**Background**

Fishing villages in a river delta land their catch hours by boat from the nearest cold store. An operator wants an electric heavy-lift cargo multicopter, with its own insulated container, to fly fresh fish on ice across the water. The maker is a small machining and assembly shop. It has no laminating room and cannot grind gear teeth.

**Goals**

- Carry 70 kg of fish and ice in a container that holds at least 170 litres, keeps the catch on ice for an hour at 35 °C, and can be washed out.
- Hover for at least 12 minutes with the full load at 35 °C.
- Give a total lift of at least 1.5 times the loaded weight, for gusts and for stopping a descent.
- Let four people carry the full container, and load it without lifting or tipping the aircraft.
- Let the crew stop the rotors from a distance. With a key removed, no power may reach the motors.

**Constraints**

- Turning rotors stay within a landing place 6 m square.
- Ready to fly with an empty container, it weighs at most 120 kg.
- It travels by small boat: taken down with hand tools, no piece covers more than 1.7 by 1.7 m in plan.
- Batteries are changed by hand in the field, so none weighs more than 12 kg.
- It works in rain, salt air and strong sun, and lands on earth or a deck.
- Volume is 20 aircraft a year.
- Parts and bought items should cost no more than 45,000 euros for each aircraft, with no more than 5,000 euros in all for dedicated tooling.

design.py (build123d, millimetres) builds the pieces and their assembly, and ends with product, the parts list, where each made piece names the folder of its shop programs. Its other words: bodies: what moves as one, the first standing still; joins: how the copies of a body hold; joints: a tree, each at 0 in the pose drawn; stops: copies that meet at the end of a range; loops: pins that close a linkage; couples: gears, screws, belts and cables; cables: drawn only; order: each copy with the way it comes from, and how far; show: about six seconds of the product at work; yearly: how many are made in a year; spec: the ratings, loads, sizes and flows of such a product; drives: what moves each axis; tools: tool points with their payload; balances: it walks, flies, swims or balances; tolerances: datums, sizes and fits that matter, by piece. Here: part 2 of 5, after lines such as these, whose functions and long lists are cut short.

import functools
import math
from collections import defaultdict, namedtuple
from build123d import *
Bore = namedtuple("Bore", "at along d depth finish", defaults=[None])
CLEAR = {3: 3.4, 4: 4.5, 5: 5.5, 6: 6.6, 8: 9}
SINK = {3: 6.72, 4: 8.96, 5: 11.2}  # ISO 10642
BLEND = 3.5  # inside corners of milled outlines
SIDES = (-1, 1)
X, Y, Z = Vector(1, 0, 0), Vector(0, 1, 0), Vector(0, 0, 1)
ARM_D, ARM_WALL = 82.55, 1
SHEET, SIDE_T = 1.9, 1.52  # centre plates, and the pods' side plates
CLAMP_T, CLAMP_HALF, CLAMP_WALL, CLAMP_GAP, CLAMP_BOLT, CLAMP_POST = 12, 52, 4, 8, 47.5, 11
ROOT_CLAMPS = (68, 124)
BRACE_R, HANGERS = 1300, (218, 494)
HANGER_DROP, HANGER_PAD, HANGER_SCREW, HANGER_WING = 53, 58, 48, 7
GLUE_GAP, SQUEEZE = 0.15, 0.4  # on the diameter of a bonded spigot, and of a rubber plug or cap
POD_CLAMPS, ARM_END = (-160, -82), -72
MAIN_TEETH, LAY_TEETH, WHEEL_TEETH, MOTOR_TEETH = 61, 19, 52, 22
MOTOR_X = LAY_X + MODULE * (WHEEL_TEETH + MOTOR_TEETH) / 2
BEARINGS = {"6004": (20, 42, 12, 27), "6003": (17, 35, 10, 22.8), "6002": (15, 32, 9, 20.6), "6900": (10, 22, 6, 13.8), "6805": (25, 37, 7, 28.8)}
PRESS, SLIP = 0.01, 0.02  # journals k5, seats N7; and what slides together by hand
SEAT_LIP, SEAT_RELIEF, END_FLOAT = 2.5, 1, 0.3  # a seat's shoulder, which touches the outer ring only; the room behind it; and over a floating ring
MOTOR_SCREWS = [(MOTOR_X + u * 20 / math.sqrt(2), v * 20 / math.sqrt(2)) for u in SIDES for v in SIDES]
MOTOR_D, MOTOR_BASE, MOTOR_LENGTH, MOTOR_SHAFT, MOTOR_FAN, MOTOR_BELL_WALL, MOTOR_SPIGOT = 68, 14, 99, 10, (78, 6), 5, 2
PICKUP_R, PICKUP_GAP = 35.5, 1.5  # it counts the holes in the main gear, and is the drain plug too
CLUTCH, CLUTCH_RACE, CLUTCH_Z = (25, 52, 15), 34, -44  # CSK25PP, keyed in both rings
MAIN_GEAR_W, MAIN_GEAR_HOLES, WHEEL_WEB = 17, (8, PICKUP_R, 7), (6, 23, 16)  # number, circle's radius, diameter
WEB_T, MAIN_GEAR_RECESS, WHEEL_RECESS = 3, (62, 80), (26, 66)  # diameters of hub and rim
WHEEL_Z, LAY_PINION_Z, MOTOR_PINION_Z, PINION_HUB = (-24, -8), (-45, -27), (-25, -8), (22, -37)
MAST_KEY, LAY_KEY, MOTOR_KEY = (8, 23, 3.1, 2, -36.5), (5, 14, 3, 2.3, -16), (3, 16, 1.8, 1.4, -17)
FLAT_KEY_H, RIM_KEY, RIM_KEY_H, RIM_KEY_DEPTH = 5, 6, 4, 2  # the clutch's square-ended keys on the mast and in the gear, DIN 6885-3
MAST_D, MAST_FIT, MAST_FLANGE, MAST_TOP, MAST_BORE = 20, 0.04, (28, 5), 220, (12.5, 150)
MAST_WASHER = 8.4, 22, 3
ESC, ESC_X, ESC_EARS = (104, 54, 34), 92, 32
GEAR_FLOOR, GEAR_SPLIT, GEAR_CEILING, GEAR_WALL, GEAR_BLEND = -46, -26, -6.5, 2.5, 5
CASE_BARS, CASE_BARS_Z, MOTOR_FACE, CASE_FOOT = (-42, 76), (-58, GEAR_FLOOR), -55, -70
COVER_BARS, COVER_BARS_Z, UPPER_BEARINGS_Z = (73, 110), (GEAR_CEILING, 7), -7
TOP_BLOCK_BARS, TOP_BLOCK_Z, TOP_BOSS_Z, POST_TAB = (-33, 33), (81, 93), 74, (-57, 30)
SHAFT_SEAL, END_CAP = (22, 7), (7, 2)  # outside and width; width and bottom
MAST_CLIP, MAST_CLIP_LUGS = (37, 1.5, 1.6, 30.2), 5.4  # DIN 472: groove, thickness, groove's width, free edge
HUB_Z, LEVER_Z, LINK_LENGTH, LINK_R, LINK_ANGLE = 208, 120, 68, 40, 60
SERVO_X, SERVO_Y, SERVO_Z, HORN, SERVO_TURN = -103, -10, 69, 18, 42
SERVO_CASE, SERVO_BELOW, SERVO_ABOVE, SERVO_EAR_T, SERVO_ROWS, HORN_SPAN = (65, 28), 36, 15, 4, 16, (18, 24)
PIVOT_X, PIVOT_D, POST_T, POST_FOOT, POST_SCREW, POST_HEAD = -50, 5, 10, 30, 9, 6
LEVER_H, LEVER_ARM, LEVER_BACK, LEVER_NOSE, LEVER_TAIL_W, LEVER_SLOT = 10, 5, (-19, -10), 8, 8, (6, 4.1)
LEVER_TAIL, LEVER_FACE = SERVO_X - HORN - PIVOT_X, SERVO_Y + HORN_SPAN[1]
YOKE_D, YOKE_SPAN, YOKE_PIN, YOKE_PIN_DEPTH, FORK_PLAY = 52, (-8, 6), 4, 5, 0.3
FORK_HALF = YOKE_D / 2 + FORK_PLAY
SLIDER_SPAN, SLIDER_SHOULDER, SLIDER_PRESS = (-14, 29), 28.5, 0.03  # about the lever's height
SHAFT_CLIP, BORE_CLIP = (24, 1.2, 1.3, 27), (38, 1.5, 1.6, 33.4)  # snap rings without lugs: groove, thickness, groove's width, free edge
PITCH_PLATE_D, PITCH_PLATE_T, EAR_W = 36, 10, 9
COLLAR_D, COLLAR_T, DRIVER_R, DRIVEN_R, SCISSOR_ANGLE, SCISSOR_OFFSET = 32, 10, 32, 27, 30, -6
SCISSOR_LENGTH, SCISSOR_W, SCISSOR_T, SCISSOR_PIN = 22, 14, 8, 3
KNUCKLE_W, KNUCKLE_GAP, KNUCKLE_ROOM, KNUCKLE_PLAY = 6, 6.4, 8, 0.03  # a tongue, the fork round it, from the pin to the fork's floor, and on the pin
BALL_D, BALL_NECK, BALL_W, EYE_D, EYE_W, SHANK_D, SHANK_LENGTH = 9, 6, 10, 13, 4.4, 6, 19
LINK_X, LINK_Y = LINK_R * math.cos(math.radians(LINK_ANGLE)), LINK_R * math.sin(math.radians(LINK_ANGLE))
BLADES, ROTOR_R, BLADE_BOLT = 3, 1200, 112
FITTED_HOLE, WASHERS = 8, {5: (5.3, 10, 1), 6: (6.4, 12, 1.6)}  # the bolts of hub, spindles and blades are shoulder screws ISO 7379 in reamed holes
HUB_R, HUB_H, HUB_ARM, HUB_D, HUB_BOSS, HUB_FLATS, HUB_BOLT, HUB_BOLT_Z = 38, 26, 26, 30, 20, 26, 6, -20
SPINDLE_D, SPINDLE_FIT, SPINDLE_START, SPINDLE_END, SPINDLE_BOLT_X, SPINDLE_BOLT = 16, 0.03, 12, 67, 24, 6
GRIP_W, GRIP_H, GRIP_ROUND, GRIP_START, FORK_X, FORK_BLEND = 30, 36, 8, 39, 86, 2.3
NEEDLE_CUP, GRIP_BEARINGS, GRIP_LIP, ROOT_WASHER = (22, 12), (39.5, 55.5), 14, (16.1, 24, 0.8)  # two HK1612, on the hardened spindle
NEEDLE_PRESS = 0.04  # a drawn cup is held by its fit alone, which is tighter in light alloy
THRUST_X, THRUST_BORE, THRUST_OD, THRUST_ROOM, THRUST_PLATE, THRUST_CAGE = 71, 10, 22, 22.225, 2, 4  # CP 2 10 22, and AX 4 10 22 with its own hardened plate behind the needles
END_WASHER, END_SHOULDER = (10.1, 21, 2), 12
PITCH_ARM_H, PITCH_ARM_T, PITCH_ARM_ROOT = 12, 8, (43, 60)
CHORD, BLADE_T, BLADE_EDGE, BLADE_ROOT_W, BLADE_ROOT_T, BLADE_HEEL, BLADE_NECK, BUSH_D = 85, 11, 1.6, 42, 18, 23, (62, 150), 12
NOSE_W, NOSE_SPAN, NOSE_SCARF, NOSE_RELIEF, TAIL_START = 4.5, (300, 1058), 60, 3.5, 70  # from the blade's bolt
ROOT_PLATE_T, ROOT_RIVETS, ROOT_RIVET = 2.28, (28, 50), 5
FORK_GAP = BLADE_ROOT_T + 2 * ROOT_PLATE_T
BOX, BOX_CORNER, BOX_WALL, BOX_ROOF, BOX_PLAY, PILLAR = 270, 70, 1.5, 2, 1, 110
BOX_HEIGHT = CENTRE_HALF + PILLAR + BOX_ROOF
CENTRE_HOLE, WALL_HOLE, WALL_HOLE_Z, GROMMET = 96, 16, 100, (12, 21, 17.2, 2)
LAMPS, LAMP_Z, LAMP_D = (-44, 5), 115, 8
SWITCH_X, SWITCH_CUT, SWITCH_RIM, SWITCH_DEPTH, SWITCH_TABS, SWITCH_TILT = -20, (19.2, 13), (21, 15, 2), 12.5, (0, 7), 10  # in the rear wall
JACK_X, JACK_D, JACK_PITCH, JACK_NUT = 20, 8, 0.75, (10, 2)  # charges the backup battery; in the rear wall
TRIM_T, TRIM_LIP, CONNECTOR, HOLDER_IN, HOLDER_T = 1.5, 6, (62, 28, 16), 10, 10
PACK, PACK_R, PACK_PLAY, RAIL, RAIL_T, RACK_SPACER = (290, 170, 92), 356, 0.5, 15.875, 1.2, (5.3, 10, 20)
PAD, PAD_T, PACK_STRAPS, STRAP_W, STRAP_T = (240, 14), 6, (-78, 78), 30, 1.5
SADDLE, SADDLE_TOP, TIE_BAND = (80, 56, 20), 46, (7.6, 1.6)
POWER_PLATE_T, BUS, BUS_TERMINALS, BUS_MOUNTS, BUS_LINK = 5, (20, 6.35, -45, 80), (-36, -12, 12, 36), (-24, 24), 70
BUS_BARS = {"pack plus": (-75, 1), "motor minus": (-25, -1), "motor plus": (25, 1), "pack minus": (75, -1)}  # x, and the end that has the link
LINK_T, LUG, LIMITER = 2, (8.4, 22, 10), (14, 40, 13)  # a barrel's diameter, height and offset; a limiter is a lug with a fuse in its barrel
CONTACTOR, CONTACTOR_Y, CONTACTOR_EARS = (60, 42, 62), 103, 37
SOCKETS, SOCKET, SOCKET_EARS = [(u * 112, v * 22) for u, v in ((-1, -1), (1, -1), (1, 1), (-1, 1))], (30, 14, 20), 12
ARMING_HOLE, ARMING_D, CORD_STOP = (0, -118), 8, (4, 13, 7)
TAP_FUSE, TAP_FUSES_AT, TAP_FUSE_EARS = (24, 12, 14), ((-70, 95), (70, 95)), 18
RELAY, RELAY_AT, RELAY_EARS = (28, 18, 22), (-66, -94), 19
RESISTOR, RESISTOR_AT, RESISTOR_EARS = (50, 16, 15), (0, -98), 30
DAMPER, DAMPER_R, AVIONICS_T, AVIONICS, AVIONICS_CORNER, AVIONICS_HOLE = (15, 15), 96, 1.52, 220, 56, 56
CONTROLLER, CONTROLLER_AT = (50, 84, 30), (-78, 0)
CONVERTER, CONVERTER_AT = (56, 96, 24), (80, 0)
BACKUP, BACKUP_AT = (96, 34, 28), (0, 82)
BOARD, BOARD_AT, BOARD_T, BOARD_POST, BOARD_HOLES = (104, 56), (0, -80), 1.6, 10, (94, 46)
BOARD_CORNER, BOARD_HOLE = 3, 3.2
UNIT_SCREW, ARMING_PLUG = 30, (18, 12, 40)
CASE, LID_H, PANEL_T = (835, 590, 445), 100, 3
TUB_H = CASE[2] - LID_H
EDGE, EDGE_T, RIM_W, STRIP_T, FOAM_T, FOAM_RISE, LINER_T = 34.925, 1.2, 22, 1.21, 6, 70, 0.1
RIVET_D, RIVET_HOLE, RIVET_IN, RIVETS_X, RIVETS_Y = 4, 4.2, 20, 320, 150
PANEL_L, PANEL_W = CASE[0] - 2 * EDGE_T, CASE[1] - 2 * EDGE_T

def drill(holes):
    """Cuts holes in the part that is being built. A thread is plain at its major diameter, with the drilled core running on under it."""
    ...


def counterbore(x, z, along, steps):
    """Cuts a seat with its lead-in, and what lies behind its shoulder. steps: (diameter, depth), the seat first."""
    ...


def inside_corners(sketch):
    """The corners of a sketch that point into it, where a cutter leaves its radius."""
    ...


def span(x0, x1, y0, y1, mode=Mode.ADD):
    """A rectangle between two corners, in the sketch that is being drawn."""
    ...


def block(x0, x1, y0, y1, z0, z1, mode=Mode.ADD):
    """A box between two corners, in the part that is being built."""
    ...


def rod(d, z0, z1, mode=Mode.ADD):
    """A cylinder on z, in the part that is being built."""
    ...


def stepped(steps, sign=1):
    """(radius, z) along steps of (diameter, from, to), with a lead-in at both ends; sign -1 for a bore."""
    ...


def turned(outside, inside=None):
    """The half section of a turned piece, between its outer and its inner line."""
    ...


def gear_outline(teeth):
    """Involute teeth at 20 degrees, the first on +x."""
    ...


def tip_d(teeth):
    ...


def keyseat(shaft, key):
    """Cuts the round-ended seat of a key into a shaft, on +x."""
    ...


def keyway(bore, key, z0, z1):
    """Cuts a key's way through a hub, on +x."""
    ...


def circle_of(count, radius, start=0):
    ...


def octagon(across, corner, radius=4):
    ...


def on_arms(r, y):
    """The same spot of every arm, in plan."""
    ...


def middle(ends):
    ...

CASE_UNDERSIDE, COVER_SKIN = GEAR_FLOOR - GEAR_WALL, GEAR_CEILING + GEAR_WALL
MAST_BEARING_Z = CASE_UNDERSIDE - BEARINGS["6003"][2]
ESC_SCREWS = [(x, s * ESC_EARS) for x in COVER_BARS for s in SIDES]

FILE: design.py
# ======================================================================== Rotor drive

MAST_FOOT, CLUTCH_TOP, MAST_JOURNAL = MAST_BEARING_Z + 0.5, CLUTCH_Z + CLUTCH[2], BEARINGS["6003"][0]
# lower journal, the clutch's keyed seat, its shoulder, upper journal, and where the slider runs
MAST = [(MAST_JOURNAL + PRESS, MAST_FOOT, CLUTCH_Z + 0.5), (CLUTCH[0] - SLIP, CLUTCH_Z + 0.5, CLUTCH_TOP), (MAST_FLANGE[0], CLUTCH_TOP, CLUTCH_TOP + MAST_FLANGE[1]),
        (MAST_D + PRESS, CLUTCH_TOP + MAST_FLANGE[1], TOP_BLOCK_Z[1]), (MAST_D - MAST_FIT, TOP_BLOCK_Z[1], MAST_TOP)]
MAST_TAP, MAST_CROSS_HOLE = Bore((0, 0, MAST_FOOT), Z, 8, 16, "tap"), Bore((0, MAST_D / 2, HUB_Z + HUB_BOLT_Z), -Y, HUB_BOLT, MAST_D + 1, "ream")
SHORT_SPACER = MAST_JOURNAL + 0.5, MAST_FLANGE[0], CLUTCH_Z - CASE_UNDERSIDE
LAY_D, LAY_COLLAR = BEARINGS["6002"][0], 20
LAYSHAFT = [(LAY_D + PRESS, GEAR_FLOOR - BEARINGS["6002"][2], GEAR_FLOOR), (LAY_COLLAR, GEAR_FLOOR, LAY_PINION_Z[0]), (tip_d(LAY_TEETH), *LAY_PINION_Z),
            (LAY_COLLAR, LAY_PINION_Z[1], WHEEL_Z[0]), (LAY_D + PRESS, WHEEL_Z[0], UPPER_BEARINGS_Z + BEARINGS["6002"][2])]
CLUTCH_SEAT, WHEEL_BORE = (CLUTCH[1] - 2 * PRESS, 0, CLUTCH[2]), (LAY_D + 2 * PRESS, *WHEEL_Z)
MAIN_GEAR_BORES = [CLUTCH_SEAT, (CLUTCH[1] - 2 * SEAT_LIP, CLUTCH[2], MAIN_GEAR_W)]
MAIN_GEAR = stepped([(tip_d(MAIN_TEETH), 0, MAIN_GEAR_W)]), stepped(MAIN_GEAR_BORES, -1)
RIM_KEYWAY = RIM_KEY, CLUTCH[2], RIM_KEY_DEPTH, RIM_KEY_H - RIM_KEY_DEPTH + 0.1
LAY_WHEEL = stepped([(tip_d(WHEEL_TEETH), *WHEEL_Z)]), stepped([WHEEL_BORE], -1)
PINION_BORE = MOTOR_SHAFT + PRESS, PINION_HUB[1], MOTOR_PINION_Z[1]
MOTOR_PINION = stepped([(*PINION_HUB, MOTOR_PINION_Z[0]), (tip_d(MOTOR_TEETH), *MOTOR_PINION_Z)]), stepped([PINION_BORE], -1)
PINION_SCREW = Bore((0, PINION_HUB[0] / 2, PINION_HUB[1] + 6), -Y, 5, 8, "tap")


def make_mast():
    with BuildPart() as mast:
        revolve(turned(stepped(MAST)), Axis.Z)
        keyseat(CLUTCH[0], MAST_KEY)
        drill([MAST_TAP, MAST_CROSS_HOLE, Bore((0, 0, MAST_TOP), -Z, *MAST_BORE)])
    return mast.part


def make_mast_plug():
    with BuildPart() as plug:
        rod(MAST_BORE[0] + 3, 0, 1.5)
        rod(MAST_BORE[0] + SQUEEZE, -8, 0)
    return plug.part


def make_short_spacer():
    return ring(*SHORT_SPACER)


def tooth_gaps(teeth, z0, z1):
    """What the hob takes away between two heights."""
    with BuildPart() as gaps:
        rod(tip_d(teeth) + 2, z0, z1)
        extrude(Plane.XY.offset(z0) * gear_outline(teeth), amount=z1 - z0, mode=Mode.SUBTRACT)
    return gaps.part


def lighten(recess, holes, z0, z1):
    """Leaves a thin web with holes on the underside of the wheel that is being built."""
    with BuildSketch(Plane.XY.offset(z1), mode=Mode.PRIVATE) as room:
        Circle(recess[1] / 2)
        Circle(recess[0] / 2, mode=Mode.SUBTRACT)
    extrude(room.sketch, amount=z0 + WEB_T - z1, mode=Mode.SUBTRACT)
    drill([Bore((x, y, z0), Z, holes[2], WEB_T) for x, y in circle_of(*holes[:2])])


def make_main_gear():
    with BuildPart() as gear:
        revolve(turned(*MAIN_GEAR), Axis.Z)
        add(tooth_gaps(MAIN_TEETH, 0, MAIN_GEAR_W), mode=Mode.SUBTRACT)
        lighten(MAIN_GEAR_RECESS, MAIN_GEAR_HOLES, 0, MAIN_GEAR_W)
        keyway(CLUTCH[1], RIM_KEYWAY, 0, MAIN_GEAR_W)
    return gear.part


def make_layshaft():
    with BuildPart() as shaft:
        revolve(turned(stepped(LAYSHAFT)), Axis.Z)
        add(tooth_gaps(LAY_TEETH, *LAY_PINION_Z), mode=Mode.SUBTRACT)
        keyseat(LAY_D, LAY_KEY)
    return shaft.part


def make_lay_wheel():
    with BuildPart() as wheel:
        revolve(turned(*LAY_WHEEL), Axis.Z)
        add(tooth_gaps(WHEEL_TEETH, *WHEEL_Z), mode=Mode.SUBTRACT)
        keyway(LAY_D, LAY_KEY, *WHEEL_Z)
        lighten(WHEEL_RECESS, WHEEL_WEB, *WHEEL_Z)
    return wheel.part


def make_motor_pinion():
    with BuildPart() as pinion:
        revolve(turned(*MOTOR_PINION), Axis.Z)
        add(tooth_gaps(MOTOR_TEETH, *MOTOR_PINION_Z), mode=Mode.SUBTRACT)
        keyway(MOTOR_SHAFT, MOTOR_KEY, PINION_HUB[1], MOTOR_PINION_Z[1])
        drill([PINION_SCREW])
    return pinion.part


def ring(bore, outside, height):
    with BuildPart() as part:
        rod(outside, 0, height)
        rod(bore, 0, height, Mode.SUBTRACT)
    return part.part


def make_mast_washer():
    return ring(*MAST_WASHER)


def make_clutch_inner_ring():
    with BuildPart() as clutch:
        add(ring(CLUTCH[0], CLUTCH_RACE, CLUTCH[2]))
        keyway(CLUTCH[0], MAST_KEY, 0, CLUTCH[2])
    return clutch.part


def make_clutch_outer_ring():
    with BuildPart() as clutch:
        add(ring(CLUTCH_RACE, *CLUTCH[1:]))
        block(CLUTCH[1] / 2 - RIM_KEY_DEPTH, CLUTCH[1], -RIM_KEY / 2, RIM_KEY / 2, 0, CLUTCH[2], Mode.SUBTRACT)
    return clutch.part


MOTOR_TAPS = [Bore((x - MOTOR_X, y, MOTOR_FACE), -Z, 4, 9) for x, y in MOTOR_SCREWS]


def make_motor_stator():
    with BuildPart() as stator:
        rod(MOTOR_D - 2, MOTOR_FACE - MOTOR_BASE, MOTOR_FACE)
        rod(MOTOR_D - 2 * MOTOR_BELL_WALL - 1, MOTOR_FACE - MOTOR_LENGTH + 14, MOTOR_FACE)
        rod(SHAFT_SEAL[0] - SLIP, MOTOR_FACE, MOTOR_FACE + MOTOR_SPIGOT)  # centres it in the seal's bore
        rod(MOTOR_SHAFT + 0.1, MOTOR_FACE - MOTOR_LENGTH, GEAR_FLOOR, Mode.SUBTRACT)
        drill(MOTOR_TAPS)
    return stator.part


def make_motor_bell():
    top, end = MOTOR_FACE - MOTOR_BASE - 1, MOTOR_FACE - MOTOR_LENGTH
    with BuildPart() as bell:
        rod(MOTOR_D, end, top)
        rod(MOTOR_FAN[0], end, end + MOTOR_FAN[1])
        rod(MOTOR_D - 2 * MOTOR_BELL_WALL, end + 8, top, Mode.SUBTRACT)
        drill([Bore((x, y, end), Z, 12, 8) for x, y in circle_of(6, 20)])
        rod(MOTOR_SHAFT, end, UPPER_BEARINGS_Z + BEARINGS["6900"][2])
        keyseat(MOTOR_SHAFT, MOTOR_KEY)
    return bell.part


def make_speed_controller():
    length, width, height = ESC
    with BuildPart() as unit:
        block(-length / 2, length / 2, -width / 2, width / 2, 0, height)
        for y in range(-20, 21, 8):
            block(-length / 2, length / 2, y - 2.5, y + 2.5, height - 8, height, Mode.SUBTRACT)  # cooling fins
        for x in COVER_BARS:
            block(x - ESC_X - 5, x - ESC_X + 5, -ESC_EARS - 5, ESC_EARS + 5, 0, 3)
        drill([Bore((x - ESC_X, y, 0), Z, CLEAR[4], 3) for x, y in ESC_SCREWS])
    return unit.part


PICKUP_REACH = CLUTCH_Z - PICKUP_GAP - CASE_BARS_Z[0]


def make_speed_pickup():
    with BuildPart() as pickup:
        with BuildSketch():
            RegularPolygon(6.5, 6, major_radius=False)
        extrude(amount=6)
        rod(8, -PICKUP_REACH, 0)
    return pickup.part


# ======================================================================== Pitch control

SERVO_EARS = [(x - SERVO_X, s * SERVO_ROWS / 2) for x in POD_CLAMPS for s in SIDES]
HORN_TAP = Bore((-HORN, 0, HORN_SPAN[1]), -Z, 4, HORN_SPAN[1] - HORN_SPAN[0])


def make_servo_case():
    x, (length, width) = middle(POD_CLAMPS) - SERVO_X, SERVO_CASE
    with BuildPart() as case:
        block(x - length / 2, x + length / 2, -width / 2, width / 2, -SERVO_BELOW, SERVO_ABOVE)
        fillet(case.edges().filter_by(Axis.Z), 2)
        block(SERVO_EARS[0][0] - 5, SERVO_EARS[-1][0] + 5, -SERVO_ROWS / 2 - 3.8, SERVO_ROWS / 2 + 3.8, 0, SERVO_EAR_T)
        rod(18, 0, SERVO_ABOVE + 2)
        rod(8.1, SERVO_ABOVE - 8, SERVO_ABOVE + 2, Mode.SUBTRACT)
        drill([Bore((u, v, 0), Z, CLEAR[4], SERVO_EAR_T) for u, v in SERVO_EARS])
    return case.part


def make_servo_horn():
    with BuildPart() as horn:
        with BuildSketch(Plane.XY.offset(HORN_SPAN[0])):
            Circle(7)
            with Locations((-HORN / 2, 0)):
                SlotCenterToCenter(HORN, 9)
        extrude(amount=HORN_SPAN[1] - HORN_SPAN[0])
        rod(8, SERVO_ABOVE - 8, HORN_SPAN[0])
        drill([HORN_TAP])
    return horn.part


def ball_link(length, twist):
    """Two eyes on a threaded rod, the lower at the origin with its bore along y, the upper turned by twist."""
    with BuildPart() as link:
        rod(4, SHANK_LENGTH, length - SHANK_LENGTH)
        rod(SHANK_D, EYE_D / 2 - 1, SHANK_LENGTH)
        rod(SHANK_D, length - SHANK_LENGTH, length - EYE_D / 2 + 1)
        for z, turn in ((0, 0), (length, twist)):
            with Locations(Plane((0, 0, z), z_dir=Y.rotate(Axis.Z, turn))):
                Cylinder(EYE_D / 2, EYE_W)
                Sphere(BALL_D / 2 + 0.03, mode=Mode.SUBTRACT)
    return link.part


def make_link_ball():
    with BuildPart() as ball:
        Sphere(BALL_D / 2)
        Cylinder(BALL_NECK / 2, BALL_W)
        Cylinder(2.05, BALL_W, mode=Mode.SUBTRACT)
    return ball.part


def post_outline():
    top = LEVER_Z - TOP_BLOCK_Z[1]
    half = [(POST_FOOT / 2, 0), (POST_FOOT / 2, 8), (YOKE_D / 2, top - POST_HEAD), (YOKE_D / 2, top + POST_HEAD)]
    with BuildSketch() as outline:
        Polygon(*half, *[(-x, y) for x, y in half[::-1]], align=None)
        fillet(inside_corners(outline), 5)
    return outline.sketch


POST_HOLES = [Bore((YOKE_D / 2, LEVER_Z - TOP_BLOCK_Z[1], 0), -X, PIVOT_D - PRESS, YOKE_D + 1, "ream")] + [Bore((s * POST_SCREW, 0, 0), Y, 4, 12, "tap") for s in SIDES]


def make_lever_post():
    with BuildPart() as post:
        extrude(post_outline(), amount=POST_T / 2, both=True)
        drill(POST_HOLES)
    return post.part


def lever_outline():
    with BuildSketch() as outline:
        span(LEVER_BACK[0], LEVER_NOSE - PIVOT_X, -FORK_HALF - LEVER_ARM, FORK_HALF + LEVER_ARM)
        span(LEVER_BACK[1], -2 * PIVOT_X, -FORK_HALF, FORK_HALF, Mode.SUBTRACT)
        span(LEVER_TAIL - 6, LEVER_BACK[0], LEVER_FACE - LEVER_TAIL_W, LEVER_FACE)
        fillet(inside_corners(outline), BLEND)
    return outline.sketch


LEVER_HOLES = [Bore((0, s * (FORK_HALF + LEVER_ARM), 0), -s * Y, PIVOT_D + 0.03, LEVER_ARM + 1, "ream") for s in SIDES]
LEVER_HOLES += [Bore((LEVER_TAIL, LEVER_FACE, 0), -Y, 4, LEVER_TAIL_W + 2, "tap")]


def make_pitch_lever():
    with BuildPart() as lever:
        extrude(lever_outline(), amount=LEVER_H / 2, both=True)
        with BuildSketch(Plane.XZ):
            with Locations((-PIVOT_X, 0)):
                SlotOverall(*LEVER_SLOT)  # lets the yoke's pins rise in a straight line
        extrude(amount=YOKE_D, both=True, mode=Mode.SUBTRACT)
        drill(LEVER_HOLES)
    return lever.part


SLIDER_BORE, YOKE_BORE, SLIDER_HALF = *BEARINGS["6805"][:2], BEARINGS["6805"][2] / 2
PITCH_PLATE_Z = HUB_Z - LINK_LENGTH - LEVER_Z
YOKE = stepped([(YOKE_D, *YOKE_SPAN)]), stepped([(YOKE_BORE - PRESS, YOKE_SPAN[0], SLIDER_HALF), (YOKE_BORE - 4, SLIDER_HALF, YOKE_SPAN[1])], -1)
YOKE_HOLES = [Bore((0, s * YOKE_D / 2, 0), -s * Y, YOKE_PIN - PRESS, (YOKE_D - YOKE_BORE) / 2 + 1, "ream") for s in SIDES]
SLIDER = (stepped([(SLIDER_BORE + PRESS, SLIDER_SPAN[0], SLIDER_HALF), (SLIDER_SHOULDER, SLIDER_HALF, PITCH_PLATE_Z - PITCH_PLATE_T / 2),
                   (SLIDER_BORE + SLIDER_PRESS, PITCH_PLATE_Z - PITCH_PLATE_T / 2, SLIDER_SPAN[1])]),
          stepped([(MAST_D, *SLIDER_SPAN)], -1))
SLIDER_GROOVES = -SLIDER_HALF - SHAFT_CLIP[2], PITCH_PLATE_Z + PITCH_PLATE_T / 2  # under the bearing, and over the pitch plate


def make_yoke():
    with BuildPart() as yoke:
        revolve(turned(*YOKE), Axis.Z)
        rod(BORE_CLIP[0], -SLIDER_HALF - BORE_CLIP[2], -SLIDER_HALF, Mode.SUBTRACT)  # groove for a snap ring BR37
        drill(YOKE_HOLES)
    return yoke.part


def make_slider_sleeve():
    with BuildPart() as sleeve:
        revolve(turned(*SLIDER), Axis.Z)
        with Locations(*[(0, 0, z) for z in SLIDER_GROOVES]):
            add(ring(SHAFT_CLIP[0], SLIDER_SHOULDER, SHAFT_CLIP[2]), mode=Mode.SUBTRACT)  # grooves for snap rings WR25
    return sleeve.part


def circlip(bore, outside, thickness):
    with BuildPart() as clip:
        add(ring(bore, outside, thickness))
        block(-2, 2, -outside, 0, 0, thickness, Mode.SUBTRACT)
    return clip.part


def make_mast_circlip():
    groove, thickness, _, edge = MAST_CLIP
    with BuildPart() as clip:
        add(circlip(edge, groove, thickness))
        with PolarLocations((groove - MAST_CLIP_LUGS) / 2, 2, -108, 36, endpoint=True):
            Cylinder(MAST_CLIP_LUGS / 2 - 0.1, thickness, align=(Align.CENTER, Align.CENTER, Align.MIN))
            Hole(1.25)
    return clip.part


LINK_WAYS = [X.rotate(Axis.Z, LINK_ANGLE + 360 * k / BLADES) for k in range(BLADES)]
PITCH_PLATE_TAPS = [Bore(way * (LINK_R - BALL_W / 2), -way, 4, 8, "tap") for way in LINK_WAYS]


SCISSOR_WAY, SCISSOR_AXIS = (way.rotate(Axis.Z, SCISSOR_ANGLE) for way in (X, Y))


def knuckle_bar(reach):
    """Both scissors' tongues, with their pins a reach from the middle, in the sketch that is being drawn."""
    with Locations(SCISSOR_AXIS * SCISSOR_OFFSET):
        Rectangle(2 * reach + 3 * SCISSOR_PIN, KNUCKLE_W, rotation=SCISSOR_ANGLE)


def knuckle_holes(reach):
    return [Bore(SCISSOR_WAY * s * reach + SCISSOR_AXIS * (SCISSOR_OFFSET - KNUCKLE_W / 2), SCISSOR_AXIS, SCISSOR_PIN - PRESS, KNUCKLE_W + 1, "ream") for s in SIDES]


def pitch_plate_outline():
    with BuildSketch() as outline:
        Circle(PITCH_PLATE_D / 2)
        with PolarLocations(0, BLADES, LINK_ANGLE):
            Rectangle(LINK_R - BALL_W / 2, EAR_W, align=(Align.MIN, Align.CENTER))
        knuckle_bar(DRIVEN_R)
        fillet(inside_corners(outline), BLEND)
    return outline.sketch


def make_pitch_plate():
    with BuildPart() as plate:
        extrude(pitch_plate_outline(), amount=PITCH_PLATE_T / 2, both=True)
        Hole(SLIDER_BORE / 2)
        drill(PITCH_PLATE_TAPS + knuckle_holes(DRIVEN_R))
    return plate.part


COLLAR_SCREW = Bore(SCISSOR_AXIS * COLLAR_D / 2, -SCISSOR_AXIS, 5, 8, "tap")


def drive_collar_outline():
    with BuildSketch() as outline:
        Circle(COLLAR_D / 2)
        knuckle_bar(DRIVER_R)
        fillet(inside_corners(outline), BLEND)
    return outline.sketch


def make_drive_collar():
    with BuildPart() as part:
        extrude(drive_collar_outline(), amount=COLLAR_T / 2, both=True)
        Hole(MAST_D / 2)
        drill([COLLAR_SCREW, *knuckle_holes(DRIVER_R)])
    return part.part


def scissor_outline():
    """About its upper pin, which lies along z."""
    with BuildSketch() as outline:
        with Locations((SCISSOR_LENGTH / 2, 0)):
            SlotCenterToCenter(SCISSOR_LENGTH, SCISSOR_T)
    return outline.sketch


def scissor_ends(tongue):
    """For each end: x of its pin, the way to its tip, whether it is a tongue or a fork, and its hole. The pin is tight in a tongue."""
    return [(x, way, tight, SCISSOR_PIN + (-PRESS if tight else KNUCKLE_PLAY)) for x, way, tight in ((0, -1, tongue), (SCISSOR_LENGTH, 1, False))]


def scissor_half(tongue):
    with BuildPart() as part:
        extrude(scissor_outline(), amount=SCISSOR_W / 2, both=True)
        for x, way, tight, hole in scissor_ends(tongue):
            for gap in [(s * KNUCKLE_W / 2, s * SCISSOR_W) for s in SIDES] if tight else [(-KNUCKLE_GAP / 2, KNUCKLE_GAP / 2)]:
                block(x - way * KNUCKLE_ROOM, x + way * SCISSOR_T, -SCISSOR_T, SCISSOR_T, *gap, Mode.SUBTRACT)
            drill([Bore((x, 0, -SCISSOR_W / 2), Z, hole, SCISSOR_W)])
    return part.part


def make_scissor_arm():
    return scissor_half(tongue=False)


def make_scissor_link():
    return scissor_half(tongue=True)


# ======================================================================== Head and blades

BLADE_WAYS = [X.rotate(Axis.Z, 360 * k / BLADES) for k in range(BLADES)]
HUB_HOLES = [Bore(way * HUB_R, -way, SPINDLE_D, HUB_R - 6, "ream") for way in BLADE_WAYS] + [Bore((0, HUB_FLATS / 2, HUB_BOLT_Z), -Y, HUB_BOLT, HUB_FLATS + 1, "ream")]
HUB_CROSS_HOLES = [Bore(way * SPINDLE_BOLT_X + Z.cross(way) * HUB_ARM / 2, way.cross(Z), SPINDLE_BOLT, HUB_ARM + 1, "ream") for way in BLADE_WAYS]  # level, where bending strains the spindle least


def hub_outline():
    with BuildSketch() as outline:
        with PolarLocations(0, BLADES):
            Rectangle(HUB_R, HUB_ARM, align=(Align.MIN, Align.CENTER))
        fillet(inside_corners(outline), 10)
    return outline.sketch


def hub_boss_outline():
    with BuildSketch() as outline:
        Circle(HUB_D / 2)
        Rectangle(2 * HUB_D, HUB_FLATS, mode=Mode.INTERSECT)
    return outline.sketch


def make_hub():
    with BuildPart() as hub:
        extrude(hub_outline(), amount=HUB_H / 2, both=True)
        extrude(Plane.XY.offset(-HUB_H / 2) * hub_boss_outline(), amount=-HUB_BOSS)
        Hole(MAST_D / 2)
        drill(HUB_HOLES + HUB_CROSS_HOLES)
    return hub.part


SPINDLE = [(SPINDLE_D - SPINDLE_FIT, SPINDLE_START, HUB_R), (SPINDLE_D - PRESS, HUB_R, SPINDLE_END)]  # ground through, with no shoulder
SPINDLE_TAP, SPINDLE_CROSS_HOLE = Bore((0, 0, SPINDLE_END), -Z, 8, 15, "tap"), Bore((0, SPINDLE_D / 2, SPINDLE_BOLT_X), -Y, SPINDLE_BOLT + 0.1, SPINDLE_D + 1)


def make_spindle():
    with BuildPart() as spindle:
        revolve(turned(stepped(SPINDLE)), Axis.Z)
        drill([SPINDLE_TAP, SPINDLE_CROSS_HOLE])
    return spindle.part


GRIP_END, ARM_FACE = BLADE_BOLT + GRIP_W / 2, LINK_Y - BALL_W / 2
NEEDLE_SEAT = Bore((GRIP_START, 0, 0), X, NEEDLE_CUP[0] - NEEDLE_PRESS, GRIP_BEARINGS[1] + NEEDLE_CUP[1] - GRIP_START)
THRUST_POCKET = Bore((GRIP_END, 0, 0), -X, THRUST_ROOM, GRIP_END - THRUST_X)  # passes between the cheeks, and leaves them whole
GRIP_TAP = Bore((LINK_X, ARM_FACE, 0), -Y, 4, PITCH_ARM_T + 2, "tap")


def grip_outline(arm=False):
    with BuildSketch() as outline:
        span(GRIP_START, BLADE_BOLT, -GRIP_W / 2, GRIP_W / 2)
        with Locations((BLADE_BOLT, 0)):
            Circle(GRIP_W / 2)
        if arm:
            tip, inner = LINK_X - 6, ARM_FACE - PITCH_ARM_T
            Polygon((tip, inner), (LINK_X + 10, inner), (GRIP_START, GRIP_W / 2), (PITCH_ARM_ROOT[1], GRIP_W / 2), (PITCH_ARM_ROOT[0] - 6, ARM_FACE), (tip, ARM_FACE), align=None)
            fillet(inside_corners(outline), 6.5)
    return outline.sketch


def make_grip():
    with BuildPart() as grip:
        extrude(grip_outline(), amount=GRIP_H / 2, both=True)
        fillet([e for e in grip.edges() if abs(e.center().Z) > GRIP_H / 2 - 0.1 and e.center().X > GRIP_START + 1], GRIP_ROUND)
        extrude(grip_outline(arm=True), amount=PITCH_ARM_H / 2, both=True)
        with BuildSketch(Plane.XZ) as fork:
            span(FORK_X, GRIP_END + 1, -FORK_GAP / 2, FORK_GAP / 2)
            fillet(fork.vertices().group_by(Axis.X)[0], FORK_BLEND)
        extrude(amount=GRIP_W, both=True, mode=Mode.SUBTRACT)
        counterbore(GRIP_START, 0, X, [NEEDLE_SEAT[2:4], (GRIP_LIP, THRUST_X - GRIP_START)])
        drill([THRUST_POCKET, GRIP_TAP, Bore((BLADE_BOLT, 0, GRIP_H / 2), -Z, FITTED_HOLE, GRIP_H)])
    return grip.part


def make_end_washer():
    return ring(*END_WASHER)


def make_needle_bearing():
    """The drawn cup with its needles."""
    with BuildPart() as bearing:
        add(ring(SPINDLE_D + SLIP, *NEEDLE_CUP))
        chamfer(bearing.edges().filter_by(GeomType.CIRCLE).group_by(SortBy.RADIUS)[-1], 0.8)
    return bearing.part


def aerofoil(u):
    """Half the thickness at the fraction u of the chord: a symmetric four-digit section with a land at both edges."""
    return BLADE_EDGE / 2 + 5 * (BLADE_T - BLADE_EDGE) * (0.2969 * math.sqrt(u) - 0.126 * u - 0.3516 * u**2 + 0.2843 * u**3 - 0.1036 * u**4)


STATIONS = 0, 0.01, 0.04, 0.15, 0.4, 1  # fractions of the chord; the skin is one arc from each to the next


def blade_section(x, chord, half):
    at = lambda u, s: Vector(x, SPAR_HALF - chord * u, s * half(u))

    def skin(front, back, s):
        flat = half(front) == half(back)
        return Edge.make_line(at(front, s), at(back, s)) if flat else Edge.make_three_point_arc(at(front, s), at((front + back) / 2, s), at(back, s))

    lands = [Edge.make_line(at(u, -1), at(u, 1)) for u in (0, 1)]
    return Face(Wire([skin(front, back, s) for s in SIDES for front, back in zip(STATIONS, STATIONS[1:])] + lands))


# The section's centre of mass lies at 26 % of the chord; the blade is untwisted and symmetric, so that it is turned over for the other sense.
BLADE_LENGTH, SPAR_HALF = ROTOR_R - BLADE_BOLT, BLADE_ROOT_W / 2
REBATE_Y, SCARF_RUN = SPAR_HALF - NOSE_W, NOSE_W * math.tan(math.radians(NOSE_SCARF))

ROOT_HOLES = [(0, BUSH_D)] + [(x, ROOT_RIVET + 0.1) for x in ROOT_RIVETS]


def root_outline():
    with BuildSketch() as outline:
        Circle(BLADE_HEEL)
        span(-BLADE_HEEL, 0, -SPAR_HALF, SPAR_HALF, Mode.INTERSECT)
        span(0, BLADE_NECK[0], -SPAR_HALF, SPAR_HALF)
    return outline.sketch


def nose_room():
    """In plan: a scarf at the inner end, and a square end that a shoulder of the spar backs up."""
    with BuildSketch(Plane.XY.offset(-BLADE_T)) as room:
        Polygon((NOSE_SPAN[0] + SCARF_RUN, REBATE_Y), (NOSE_SPAN[1], REBATE_Y), (NOSE_SPAN[1], SPAR_HALF + NOSE_W), (NOSE_SPAN[0] - SCARF_RUN, SPAR_HALF + NOSE_W), align=None)
    return room.sketch


def blade_form():
    """Adds the neck and the aerofoil to the part that is being built."""
    root, full = blade_section(BLADE_NECK[0], BLADE_ROOT_W, lambda u: BLADE_ROOT_T / 2), blade_section(BLADE_NECK[1], CHORD, aerofoil)
    loft([root, full], ruled=True)
    extrude(full, amount=BLADE_LENGTH - BLADE_NECK[1], dir=X)


def make_blade():
    with BuildPart() as spar:
        blade_form()
        block(0, ROTOR_R, -CHORD, -SPAR_HALF, -BLADE_T, BLADE_T, Mode.SUBTRACT)
        extrude(nose_room(), amount=2 * BLADE_T, mode=Mode.SUBTRACT)
        drill([Bore((NOSE_SPAN[1] - NOSE_RELIEF, REBATE_Y, BLADE_T), -Z, 2 * NOSE_RELIEF, 2 * BLADE_T)])  # for the cutter; filled with the glue
        extrude(root_outline(), amount=BLADE_ROOT_T / 2, both=True)
        drill([Bore((x, 0, BLADE_ROOT_T / 2), -Z, d, BLADE_ROOT_T) for x, d in ROOT_HOLES])
    return spar.part


def make_blade_tail():
    with BuildPart() as tail:
        blade_form()
        block(TAIL_START, ROTOR_R, -CHORD, -SPAR_HALF, -BLADE_T, BLADE_T, Mode.INTERSECT)
    return tail.part


def make_blade_nose():
    with BuildPart() as nose:
        blade_form()
        extrude(nose_room(), amount=2 * BLADE_T, mode=Mode.INTERSECT)
    return nose.part


def make_root_plate():
    """Bonded and riveted to each side of the root, it takes the blade's pull and bending to the bush."""
    with BuildPart() as plate:
        extrude(root_outline(), amount=ROOT_PLATE_T)
        drill([Bore((x, 0, 0), Z, d, ROOT_PLATE_T) for x, d in ROOT_HOLES])
    return plate.part


BLADE_BUSH = FITTED_HOLE, BUSH_D - SLIP - PRESS, FORK_GAP - 0.2


def make_blade_bush():
    return ring(*BLADE_BUSH)


# ======================================================================== Standard parts

def cap_screw(d, length):
    """ISO 4762"""
    head, key = {3: (5.5, 2.5), 4: (7, 3), 5: (8.5, 4), 6: (10, 5), 8: (13, 6)}[d]
    with BuildPart() as screw:
        rod(d, -length, 0)
        rod(head, 0, d)
        with BuildSketch(Plane.XY.offset(d)):
            RegularPolygon(key / 2, 6, major_radius=False)
        extrude(amount=-0.55 * d, mode=Mode.SUBTRACT)
    return screw.part


def button_screw(d, length):
    """ISO 7380"""
    head, key = {3: (5.7, 2), 4: (7.6, 2.5), 5: (9.5, 3), 6: (10.5, 4), 8: (14, 5)}[d]
    with BuildPart() as screw:
        revolve(turned([(d / 2, -length), (d / 2, 0), (head / 2, 0), (head / 2, 0.15 * d), (0.62 * key, 0.55 * d)]), Axis.Z)
        with BuildSketch(Plane.XY.offset(0.55 * d)):
            RegularPolygon(key / 2, 6, major_radius=False)
        extrude(amount=-0.35 * d, mode=Mode.SUBTRACT)
    return screw.part


def sunk_screw(d, length):
    """ISO 10642"""
    with BuildPart() as screw:
        revolve(turned([(d / 2, -length), (d / 2, -0.62 * d), (1.12 * d, 0)]), Axis.Z)
        with BuildSketch():
            RegularPolygon(0.31 * d, 6, major_radius=False)
        extrude(amount=-0.4 * d, mode=Mode.SUBTRACT)
    return screw.part


SHOULDER_SCREWS = {6: (5, 9.5, 3.86, 2.4, 10, 4.5, 3), 8: (6, 11, 4.58, 2.6, 13, 5.5, 4), 10: (8, 13, 6.25, 2.8, 16, 7, 5)}  # thread, its length, neck, its length, head, its height, key


def shoulder_screw(d, length):
    """ISO 7379, shoulder f9"""
    size, run, neck, relief, head, height, key = SHOULDER_SCREWS[d]
    with BuildPart() as screw:
        rod(head, 0, height)
        rod(d - 0.03, -length, 0)
        rod(neck, -length - relief, -length)
        rod(size, -length - run, -length - relief)
        with BuildSketch(Plane.XY.offset(height)):
            RegularPolygon(key / 2, 6, major_radius=False)
        extrude(amount=-0.6 * height, mode=Mode.SUBTRACT)
    return screw.part


def set_screw(d, length):
    """ISO 4026"""
    with BuildPart() as screw:
        revolve(turned([(0.38 * d, -length), (d / 2, 0.12 * d - length), (d / 2, 0)]), Axis.Z)
        with BuildSketch():
            RegularPolygon(d / 4, 6, major_radius=False)
        extrude(amount=-0.4 * length, mode=Mode.SUBTRACT)
    return screw.part


def tapping_screw(d, length):
    with BuildPart() as screw:
        revolve(turned([(0.1 * d, -length), (d / 2, 0.8 * d - length), (d / 2, 0), (0.94 * d, 0), (0.94 * d, 0.48 * d), (0.64 * d, 0.83 * d)]), Axis.Z)
        with Locations(*[Location((0, 0, 0.83 * d), turn) for turn in (0, 90)]):
            Box(d, 0.2 * d, 0.8 * d, mode=Mode.SUBTRACT)
    return screw.part


def locknut(d):
    """ISO 10511"""
    flats, body, height = {3: (5.5, 2.4, 3.9), 4: (7, 3.2, 5), 5: (8, 4.7, 6.2), 6: (10, 5.2, 7)}[d]
    with BuildPart() as nut:
        with BuildSketch():
            RegularPolygon(flats / 2, 6, major_radius=False)
        extrude(amount=body)
        rod(0.93 * flats, 0, height)
        rod(d, 0, height, Mode.SUBTRACT)
    return nut.part


def dowel(d, length):
    """ISO 2338"""
    with BuildPart() as pin:
        revolve(turned(stepped([(d, 0, length)])), Axis.Z)
    return pin.part


def parallel_key(key):
    """DIN 6885 A"""
    with BuildPart() as part:
        with BuildSketch():
            SlotOverall(key[1], key[0])
        extrude(amount=key[0])
    return part.part


def square_key(width, height):
    """DIN 6885 B, as long as the clutch is wide"""
    with BuildPart() as part:
        block(0, height, -width / 2, width / 2, 0, CLUTCH[2])
    return part.part


def blind_rivet(d, grip):
    """As set."""
    with BuildPart() as rivet:
        revolve(turned([(0.55 * d, -grip - 0.45 * d), (0.72 * d, -grip - 0.2 * d), (0.72 * d, -grip), (d / 2, -grip), (d / 2, 0), (d, 0), (d, 0.15 * d), (0.4 * d, 0.35 * d)]), Axis.Z)
    return rivet.part


def inner_ring(size):
    bore, _, width, shoulder = BEARINGS[size]
    with BuildPart() as part:
        add(ring(bore, shoulder, width))
        chamfer(part.edges().filter_by(GeomType.CIRCLE).group_by(SortBy.RADIUS)[0], 0.3)
    return part.part


def outer_ring(size):
    """With the rolling elements and the seals, which lie a little below its faces."""
    _, outside, width, shoulder = BEARINGS[size]
    race = outside - (shoulder - BEARINGS[size][0])
    with BuildPart() as part:
        add(ring(race, outside, width))
        chamfer(part.edges().filter_by(GeomType.CIRCLE).group_by(SortBy.RADIUS)[-1], 0.3)
        with Locations((0, 0, 0.3)):
            add(ring(shoulder + 0.1, race, width - 0.6))
    return part.part


# ======================================================================== Centre body

def box_outline(inset):
    return octagon(BOX - 2 * inset, BOX_CORNER - inset * (2 - math.sqrt(2)), max(6 - inset, 3))


ROOT_BOLTS = [(r, s * CLAMP_BOLT) for r in ROOT_CLAMPS for s in SIDES]
ROOT_CROSS_BOLT = ROOT_CLAMPS[1], 0
TOP_PILLAR, LOWER_PILLAR = ROOT_BOLTS[-1], ROOT_BOLTS[-2]  # these two bolts of each arm end in a pillar
DAMPERS = on_arms(DAMPER_R, 0)
PLATE_PILLARS, COVER_PILLARS = (on_arms(*LOWER_PILLAR)[k::2] for k in (0, 1))  # the power plate stays on the first two when its cover is off


def make_centre_plate():
    with BuildPart() as plate:
        with BuildSketch():
            add(box_outline(BOX_WALL + BOX_PLAY))
            for spots, d in (([(0, 0)], CENTRE_HOLE), ([p for bolt in (*ROOT_BOLTS, ROOT_CROSS_BOLT) for p in on_arms(*bolt)], CLEAR[5]), (DAMPERS, CLEAR[4])):
                with Locations(spots):
                    Circle(d / 2, mode=Mode.SUBTRACT)
        extrude(amount=SHEET)
    return plate.part


def enclosure(height, pillars):
    """An open shell that stands on its rim at z = 0, notched for the arms."""
    with BuildPart() as shell:
        extrude(box_outline(0), amount=height)
        chamfer(shell.edges().group_by(Axis.Z)[-1], 1)
        extrude(box_outline(BOX_WALL), amount=height - BOX_ROOF, mode=Mode.SUBTRACT)
        drill([Bore((0, 0, 0), (x, y, 0), ARM_D + 2 * BOX_PLAY, BOX) for x, y in on_arms(1, 0)])
        drill([Bore((x, y, height), -Z, CLEAR[5], BOX_ROOF) for x, y in pillars])
    return shell.part


def make_top_enclosure():
    with BuildPart() as shell:
        add(enclosure(BOX_HEIGHT, on_arms(*TOP_PILLAR)))
        drill([Bore((x, 0, LAMP_Z), -Y, LAMP_D + 0.3, BOX) for x in LAMPS] + [Bore((0, 0, WALL_HOLE_Z), (x, y, 0), WALL_HOLE, BOX) for x, y in on_arms(1, 0)])
        with Locations((SWITCH_X, BOX / 2, LAMP_Z)):
            Box(SWITCH_CUT[0], 4 * BOX_WALL, SWITCH_CUT[1], mode=Mode.SUBTRACT)
        drill([Bore((JACK_X, 0, LAMP_Z), Y, JACK_D + 0.3, BOX)])
    return shell.part


def make_lower_enclosure():
    """Drawn bottom up."""
    height = BOX_HEIGHT + POWER_PLATE_T
    with BuildPart() as shell:
        add(enclosure(height, [(x, -y) for x, y in COVER_PILLARS]))
        with BuildSketch(Plane.XY.offset(height)):
            with Locations(SOCKETS):
                Rectangle(SOCKET[0] + 2, SOCKET[1] + 2)
            with Locations((ARMING_HOLE[0], -ARMING_HOLE[1])):
                Rectangle(ARMING_PLUG[0] + 2, ARMING_PLUG[1] + 2)
        extrude(amount=-BOX_ROOF, mode=Mode.SUBTRACT)
    return shell.part


def make_pillar():
    with BuildPart() as pillar:
        with BuildSketch():
            RegularPolygon(4, 6, major_radius=False)
        extrude(amount=PILLAR)
        drill([Bore((0, 0, 0), Z, 5, 15), Bore((0, 0, PILLAR), -Z, 5, 15)])
    return pillar.part


BUS_SCREWS = [(x, y) for x, _ in BUS_BARS.values() for y in BUS_MOUNTS]
BUS_TOP = BUS[1]
FUSE_X, JOINT_X, SWITCHED_X, RETURN_X = (x for x, _ in BUS_BARS.values())
EARED_UNITS = [(RESISTOR_AT, RESISTOR_EARS), (RELAY_AT, RELAY_EARS)] + [(at, TAP_FUSE_EARS) for at in TAP_FUSES_AT]
# countersunk from below: size, and places
POWER_SCREWS = {3: [(x, y + s * SOCKET_EARS) for x, y in SOCKETS for s in SIDES] + [(x + s * ears, y) for (x, y), ears in EARED_UNITS for s in SIDES],
                4: BUS_SCREWS + (CONTACTOR_SCREWS := [(s * CONTACTOR_EARS, CONTACTOR_Y) for s in SIDES]), 5: PLATE_PILLARS}


def socket_window():
    with BuildSketch() as window:
        RectangleRounded(SOCKET[0] + 0.6, SOCKET[1] + 0.6, 2)
    return window.sketch


def make_power_plate():
    with BuildPart() as plate:
        with BuildSketch():
            add(box_outline(BOX_WALL + BOX_PLAY))
            with Locations(SOCKETS):
                add(socket_window(), mode=Mode.SUBTRACT)
            for spots, d in ((COVER_PILLARS, CLEAR[5]), ([ARMING_HOLE], ARMING_D)):
                with Locations(spots):
                    Circle(d / 2, mode=Mode.SUBTRACT)
        extrude(amount=-POWER_PLATE_T)
        for d, spots in POWER_SCREWS.items():
            with Locations(*[Plane((x, y, -POWER_PLATE_T), z_dir=-Z) for x, y in spots]):
                CounterSinkHole(CLEAR[d] / 2, SINK[d] / 2, counter_sink_angle=90)
    return plate.part


BUS_TAPS = [Bore((0, y, BUS_TOP), -Z, d, BUS_TOP + 2, "tap") for d, spots in ((6, (*BUS_TERMINALS, BUS_LINK)), (4, BUS_MOUNTS)) for y in spots]


def make_bus_bar():
    width, thick, start, end = BUS
    with BuildPart() as bar:
        with BuildSketch():
            with Locations((0, (start + end) / 2)):
                RectangleRounded(width, end - start, 3)
        extrude(amount=thick)
        drill(BUS_TAPS)
    return bar.part


def cable_lug(d, height, reach):
    with BuildPart() as lug:
        block(-6, reach, -6, 6, 0, LINK_T)
        with Locations((reach, 0, height / 2)):
            Cylinder(d / 2, height)
        Hole(3.2)
    return lug.part


def bolted_link(pitch, body):
    """A fuse or shunt: a copper strap between two screws, with its body in the middle."""
    with BuildPart() as link:
        block(-8, pitch + 8, -8, 8, 0, LINK_T)
        block(pitch / 2 - body / 2, pitch / 2 + body / 2, -9, 9, 0, 10)
        drill([Bore((x, 0, 0), Z, CLEAR[6], LINK_T) for x in (0, pitch)])
    return link.part


def make_contactor():
    """The fuse bolts onto its tapped input bar; its output strap lies on the bus bar."""
    width, depth, height = CONTACTOR
    reach = BUS_LINK - CONTACTOR_Y
    with BuildPart() as unit:
        block(-width / 2, width / 2, -depth / 2, depth / 2, 0, height)
        fillet(unit.edges().filter_by(Axis.Z), 6)
        block(-CONTACTOR_EARS - 6, CONTACTOR_EARS + 6, -6, 6, 0, 4)
        block(JOINT_X - 8, JOINT_X + 8, reach - 8, 0, 0, BUS_TOP)
        block(SWITCHED_X - 8, SWITCHED_X + 8, reach - 8, 0, BUS_TOP, BUS_TOP + LINK_T)
        drill([Bore((s * CONTACTOR_EARS, 0, 0), Z, CLEAR[4], 4) for s in SIDES] + [Bore((JOINT_X, reach, 0), Z, 6, BUS_TOP), Bore((SWITCHED_X, reach, BUS_TOP), Z, CLEAR[6], LINK_T)])
    return unit.part


def eared_unit(size, ears):
    length, width, height = size
    with BuildPart() as unit:
        block(-length / 2, length / 2, -width / 2, width / 2, 0, height)
        block(-ears - 4, ears + 4, -width / 2, width / 2, 0, 3)
        drill([Bore((s * ears, 0, 0), Z, CLEAR[3], 3) for s in SIDES])
    return unit.part


SOCKET_DROP, PLUG_LENGTH, PLUG_PINS, PLUG_NOSE, PIN_D, PIN_LENGTH = 10, 26, 7, (27, 11, 16), 8, 11


def plug_nose(play):
    with BuildSketch() as nose:
        Rectangle(PLUG_NOSE[0] + play, PLUG_NOSE[1] + play)
        chamfer(nose.vertices().group_by(Axis.X)[0], 3)  # keyed
    return nose.sketch


def make_pack_socket():
    """Its pins stand deep in a shroud that is narrower than a finger."""
    (length, width, height), floor = SOCKET, PLUG_NOSE[2] - SOCKET_DROP
    with BuildPart() as socket:
        block(-length / 2, length / 2, -width / 2, width / 2, -SOCKET_DROP, height)
        fillet(socket.edges().filter_by(Axis.Z), 2)
        block(-6, 6, -SOCKET_EARS - 4, SOCKET_EARS + 4, 0, 3)
        drill([Bore((0, s * SOCKET_EARS, 0), Z, CLEAR[3], 3) for s in SIDES])
        extrude(Plane.XY.offset(floor) * plug_nose(0.3), amount=-PLUG_NOSE[2], mode=Mode.SUBTRACT)
        with Locations(*[(s * PLUG_PINS, 0, floor - PIN_LENGTH / 2) for s in SIDES]):
            Cylinder(PIN_D / 2, PIN_LENGTH)
    return socket.part


def make_pack_plug():
    """On the pack's lead: its live contacts are sleeves, sunk in the nose."""
    length, width, _ = SOCKET
    with BuildPart() as plug:
        block(-length / 2, length / 2, -width / 2, width / 2, -PLUG_LENGTH, 0)
        extrude(plug_nose(0), amount=PLUG_NOSE[2])
        drill([Bore((s * PLUG_PINS, 0, PLUG_NOSE[2]), -Z, PIN_D, PIN_LENGTH + 2) for s in SIDES])
    return plug.part


UNIT_SCREWS = [(x, y + s * UNIT_SCREW) for x, y in (CONTROLLER_AT, CONVERTER_AT) for s in SIDES]
BOARD_POSTS = [(u * BOARD_HOLES[0] / 2, v * BOARD_HOLES[1] / 2) for u in SIDES for v in SIDES]
BACKUP_SLOTS = [(BACKUP_AT[0], BACKUP_AT[1] + s * (BACKUP[1] / 2 + 1)) for s in SIDES]


def make_avionics_tray():
    with BuildPart() as tray:
        with BuildSketch():
            add(octagon(AVIONICS, AVIONICS_CORNER))
            posts = [(BOARD_AT[0] + x, BOARD_AT[1] + y) for x, y in BOARD_POSTS]
            for spots, d in (([(0, 0)], AVIONICS_HOLE), (DAMPERS + UNIT_SCREWS, CLEAR[4]), (posts, 4.2)):
                with Locations(spots):
                    Circle(d / 2, mode=Mode.SUBTRACT)
            with Locations(BACKUP_SLOTS):
                SlotOverall(14, 3, mode=Mode.SUBTRACT)
        extrude(amount=AVIONICS_T)
    return tray.part


def make_interface_board():
    with BuildPart() as board:
        with BuildSketch():
            RectangleRounded(*BOARD, BOARD_CORNER)
            with Locations(BOARD_POSTS):
                Circle(BOARD_HOLE / 2, mode=Mode.SUBTRACT)
        extrude(amount=BOARD_T)
    return board.part


def make_board_post():
    return ring(3, 4.2, BOARD_POST)


def make_damper():
    with BuildPart() as damper:
        rod(DAMPER[0], 0, DAMPER[1])
        rod(4, -10, 0)
        rod(4, DAMPER[1] - 6, DAMPER[1], Mode.SUBTRACT)
    return damper.part


def boxed_unit(size, radius, tapped=False):
    """A bought unit in a plain case, standing on z = 0."""
    with BuildPart() as unit:
        with BuildSketch():
            RectangleRounded(*size[:2], radius)
        extrude(amount=size[2])
        chamfer(unit.edges().group_by(Axis.Z)[-1], radius / 3)
        if tapped:
            drill([Bore((0, s * UNIT_SCREW, 0), Z, 4, 7) for s in SIDES])
    return unit.part


def make_grommet():
    bore, flange, bead, lip = GROMMET
    with BuildPart() as grommet:
        rod(flange, 0, lip)
        rod(bead, -BOX_WALL - lip, -BOX_WALL)
        chamfer([grommet.edges().sort_by(Axis.Z)[end] for end in (0, -1)], lip / 2)
        rod(WALL_HOLE, -BOX_WALL, 0)
        Hole(bore / 2)
    return grommet.part


def make_edge_trim():
    with BuildPart() as trim:
        rod(CENTRE_HOLE + 2 * TRIM_LIP, -TRIM_T, SHEET + TRIM_T)
        rod(CENTRE_HOLE + 2 * TRIM_LIP, 0, SHEET, Mode.SUBTRACT)
        rod(CENTRE_HOLE, 0, SHEET)
        Hole(CENTRE_HOLE / 2 - TRIM_T)
    return trim.part


def make_connector_holder():
    """Keeps the connector from rattling in the outer arm's mouth."""
    with BuildPart() as holder:
        with BuildSketch():
            Circle((ARM_D - GLUE_GAP) / 2 - ARM_WALL)
            Rectangle(CONNECTOR[2], CONNECTOR[1], mode=Mode.SUBTRACT)
        extrude(amount=HOLDER_T)
    return holder.part


def make_switch_housing():
    (length, width), (rim_l, rim_w, rim) = SWITCH_CUT, SWITCH_RIM
    with BuildPart() as housing:
        block(-rim_l / 2, rim_l / 2, -rim_w / 2, rim_w / 2, 0, rim)
        fillet(housing.edges().filter_by(Axis.Z), 1)
        block(0.15 - length / 2, length / 2 - 0.15, 0.15 - width / 2, width / 2 - 0.15, -SWITCH_DEPTH, 0)
        with BuildSketch(Plane.XZ):  # snap wedges
            Polygon((length / 2 - 0.2, -0.8), (length / 2 - 0.2, -8), (length / 2 + 0.55, -2.9), align=None)
            mirror(about=Plane.YZ)
        extrude(amount=3, both=True)
        block(1.15 - length / 2, length / 2 - 1.15, 0.85 - width / 2, width / 2 - 0.85, -4.6, rim, Mode.SUBTRACT)
        drill([Bore((0, 0.4 - width / 2, rim / 2), Y, 1.3, width - 0.8)])
        for x in SWITCH_TABS:
            block(x - 0.4, x + 0.4, -2.4, 2.4, -SWITCH_DEPTH - 7.5, -SWITCH_DEPTH)
    return housing.part


def make_switch_rocker():
    """About its pivot."""
    reach, top = SWITCH_CUT[0] / 2 - 1.3, SWITCH_RIM[2] / 2 + 0.3
    rise = top + reach * math.tan(math.radians(SWITCH_TILT))
    with BuildPart() as rocker:
        with BuildSketch(Plane.XZ):
            Circle(reach)
            Polygon((0, top), (-reach, rise), (-reach, -2), (reach, -2), (reach, rise), align=None, mode=Mode.INTERSECT)
        extrude(amount=SWITCH_CUT[1] / 2 - 1, both=True)
        Cylinder(0.6, SWITCH_CUT[1] - 0.9, rotation=(90, 0, 0))
    return rocker.part


def make_charge_socket():
    with BuildPart() as jack:
        rod(JACK_D + 2, 0, 2)
        rod(JACK_D, -8, 0)
        rod(6.5, -13, -8)
        rod(5.6, -8, 2, Mode.SUBTRACT)
        rod(2, -8, 0.5)
    return jack.part


def make_charge_socket_nut():
    with BuildPart() as nut:
        with BuildSketch():
            RegularPolygon(JACK_NUT[0] / 2, 6, major_radius=False)
            Circle(JACK_D / 2, mode=Mode.SUBTRACT)
        extrude(amount=JACK_NUT[1])
    return nut.part


def make_status_lamp():
    with BuildPart() as lamp:
        rod(LAMP_D + 2, 0, 2)
        fillet(lamp.edges().sort_by(Axis.Z)[-1], 1.5)
        rod(LAMP_D, -14, 0)
    return lamp.part


RACK_END, RACK_HALF = (size / 2 + PACK_PLAY + RAIL_T for size in PACK[:2])
RACK_BOLT = HANGERS[1] - PACK_R
RAIL_GAUGE = RACK_END - RACK_BOLT  # from an angle's heel to its holes
RACK_RIVET = RACK_HALF - RAIL_GAUGE
# rail: half its length, and its holes to each side of the middle
RAILS = {"Upper rail": (RACK_END, [(RACK_BOLT, CLEAR[5])]), "Lower rail": (RACK_END, [(RACK_BOLT, RIVET_HOLE)]),
         "End rail": (PACK[1] / 2, [(HANGER_SCREW, CLEAR[5]), (RACK_RIVET, RIVET_HOLE)])}


def angle_bar(leg, thick, start, end, holes):
    with BuildPart() as angle:
        block(0, leg, 0, leg, start, end)
        block(thick, leg, thick, leg, start, end, Mode.SUBTRACT)
        drill(holes)
    return angle.part


def rail_holes(name):
    return [Bore((RAIL_GAUGE, 0, s * z), Y, d, RAIL_T + 1) for z, d in RAILS[name][1] for s in SIDES]


def rail(name):
    return angle_bar(RAIL, RAIL_T, -RAILS[name][0], RAILS[name][0], rail_holes(name))


def make_upper_rail():
    return rail("Upper rail")


def make_lower_rail():
    return rail("Lower rail")


def make_end_rail():
    return rail("End rail")


def slab(length, width, thick, holes=()):
    with BuildPart() as part:
        block(-length / 2, length / 2, 0, width, 0, thick)
        drill([Bore((x, y, 0), Z, RIVET_HOLE, thick) for x, y in holes])
    return part.part


def make_battery_pad():
    return slab(*PAD, PAD_T)


def make_saddle():
    length, width, height = SADDLE
    with BuildPart() as saddle:
        block(-width / 2, width / 2, SADDLE_TOP - height, SADDLE_TOP, -length / 2, length / 2)
        rod(ARM_D, -length, length, Mode.SUBTRACT)
    return saddle.part


def band(inside, thick):
    """The section of a strap that is pulled tight round an outline."""
    with BuildSketch() as section:
        add(inside)
        offset(amount=thick)
        add(inside, mode=Mode.SUBTRACT)
    return section.sketch


def tangent(point, centre, radius, side):
    """Where a taut strap from a point meets a round."""
    reach = Vector(point) - Vector(centre)
    return Vector(centre) + reach.normalized().rotate(Axis.Z, side * math.degrees(math.acos(radius / reach.length))) * radius


def boxed_band(top, bottom, height, thick, wide, head):
    """A strap round a section that hangs under y = 0, with its buckle on top."""
    with BuildPart() as strap:
        with BuildSketch(mode=Mode.PRIVATE) as inside:
            Polygon(*[(s * x, y) for s in SIDES for x, y in ((top / 2, 0), (top / 2, -RAIL), (bottom / 2, -RAIL - 5), (bottom / 2, -height))[::-s]], align=None)
        extrude(band(inside.sketch, thick), amount=wide / 2, both=True)
        block(top / 2 - 4 * head - 2, top / 2 - 2, thick / 2, head, -wide / 2 - 1, wide / 2 + 1)
    return strap.part


def arm_tie(unit):
    """A cable tie round an arm and the unit on it."""
    corners = [(s * unit[1] / 2, SADDLE_TOP + unit[2]) for s in SIDES]
    feet = [tangent(corner, (0, 0), ARM_D / 2, -s) for corner, s in zip(corners, SIDES)]
    with BuildPart() as tie:
        with BuildSketch(mode=Mode.PRIVATE) as inside:
            with BuildLine():
                Polyline(feet[0], *corners, feet[1])
                ThreePointArc(feet[1], (0, -ARM_D / 2), feet[0])
            make_face()
        extrude(band(inside.sketch, TIE_BAND[1]), amount=TIE_BAND[0] / 2, both=True)
    return tie.part


# ======================================================================== Case: tub and lid are two trays, each drawn from its closed side at z = 0

LONG_EDGE, SHORT_EDGE = (size - 2 * EDGE for size in CASE[:2])
WALL_FOOT = EDGE_T + PANEL_T
INNER_L, INNER_W = PANEL_L - 2 * PANEL_T, PANEL_W - 2 * PANEL_T
FOAM_H = TUB_H + FOAM_RISE - WALL_FOOT - FOAM_T
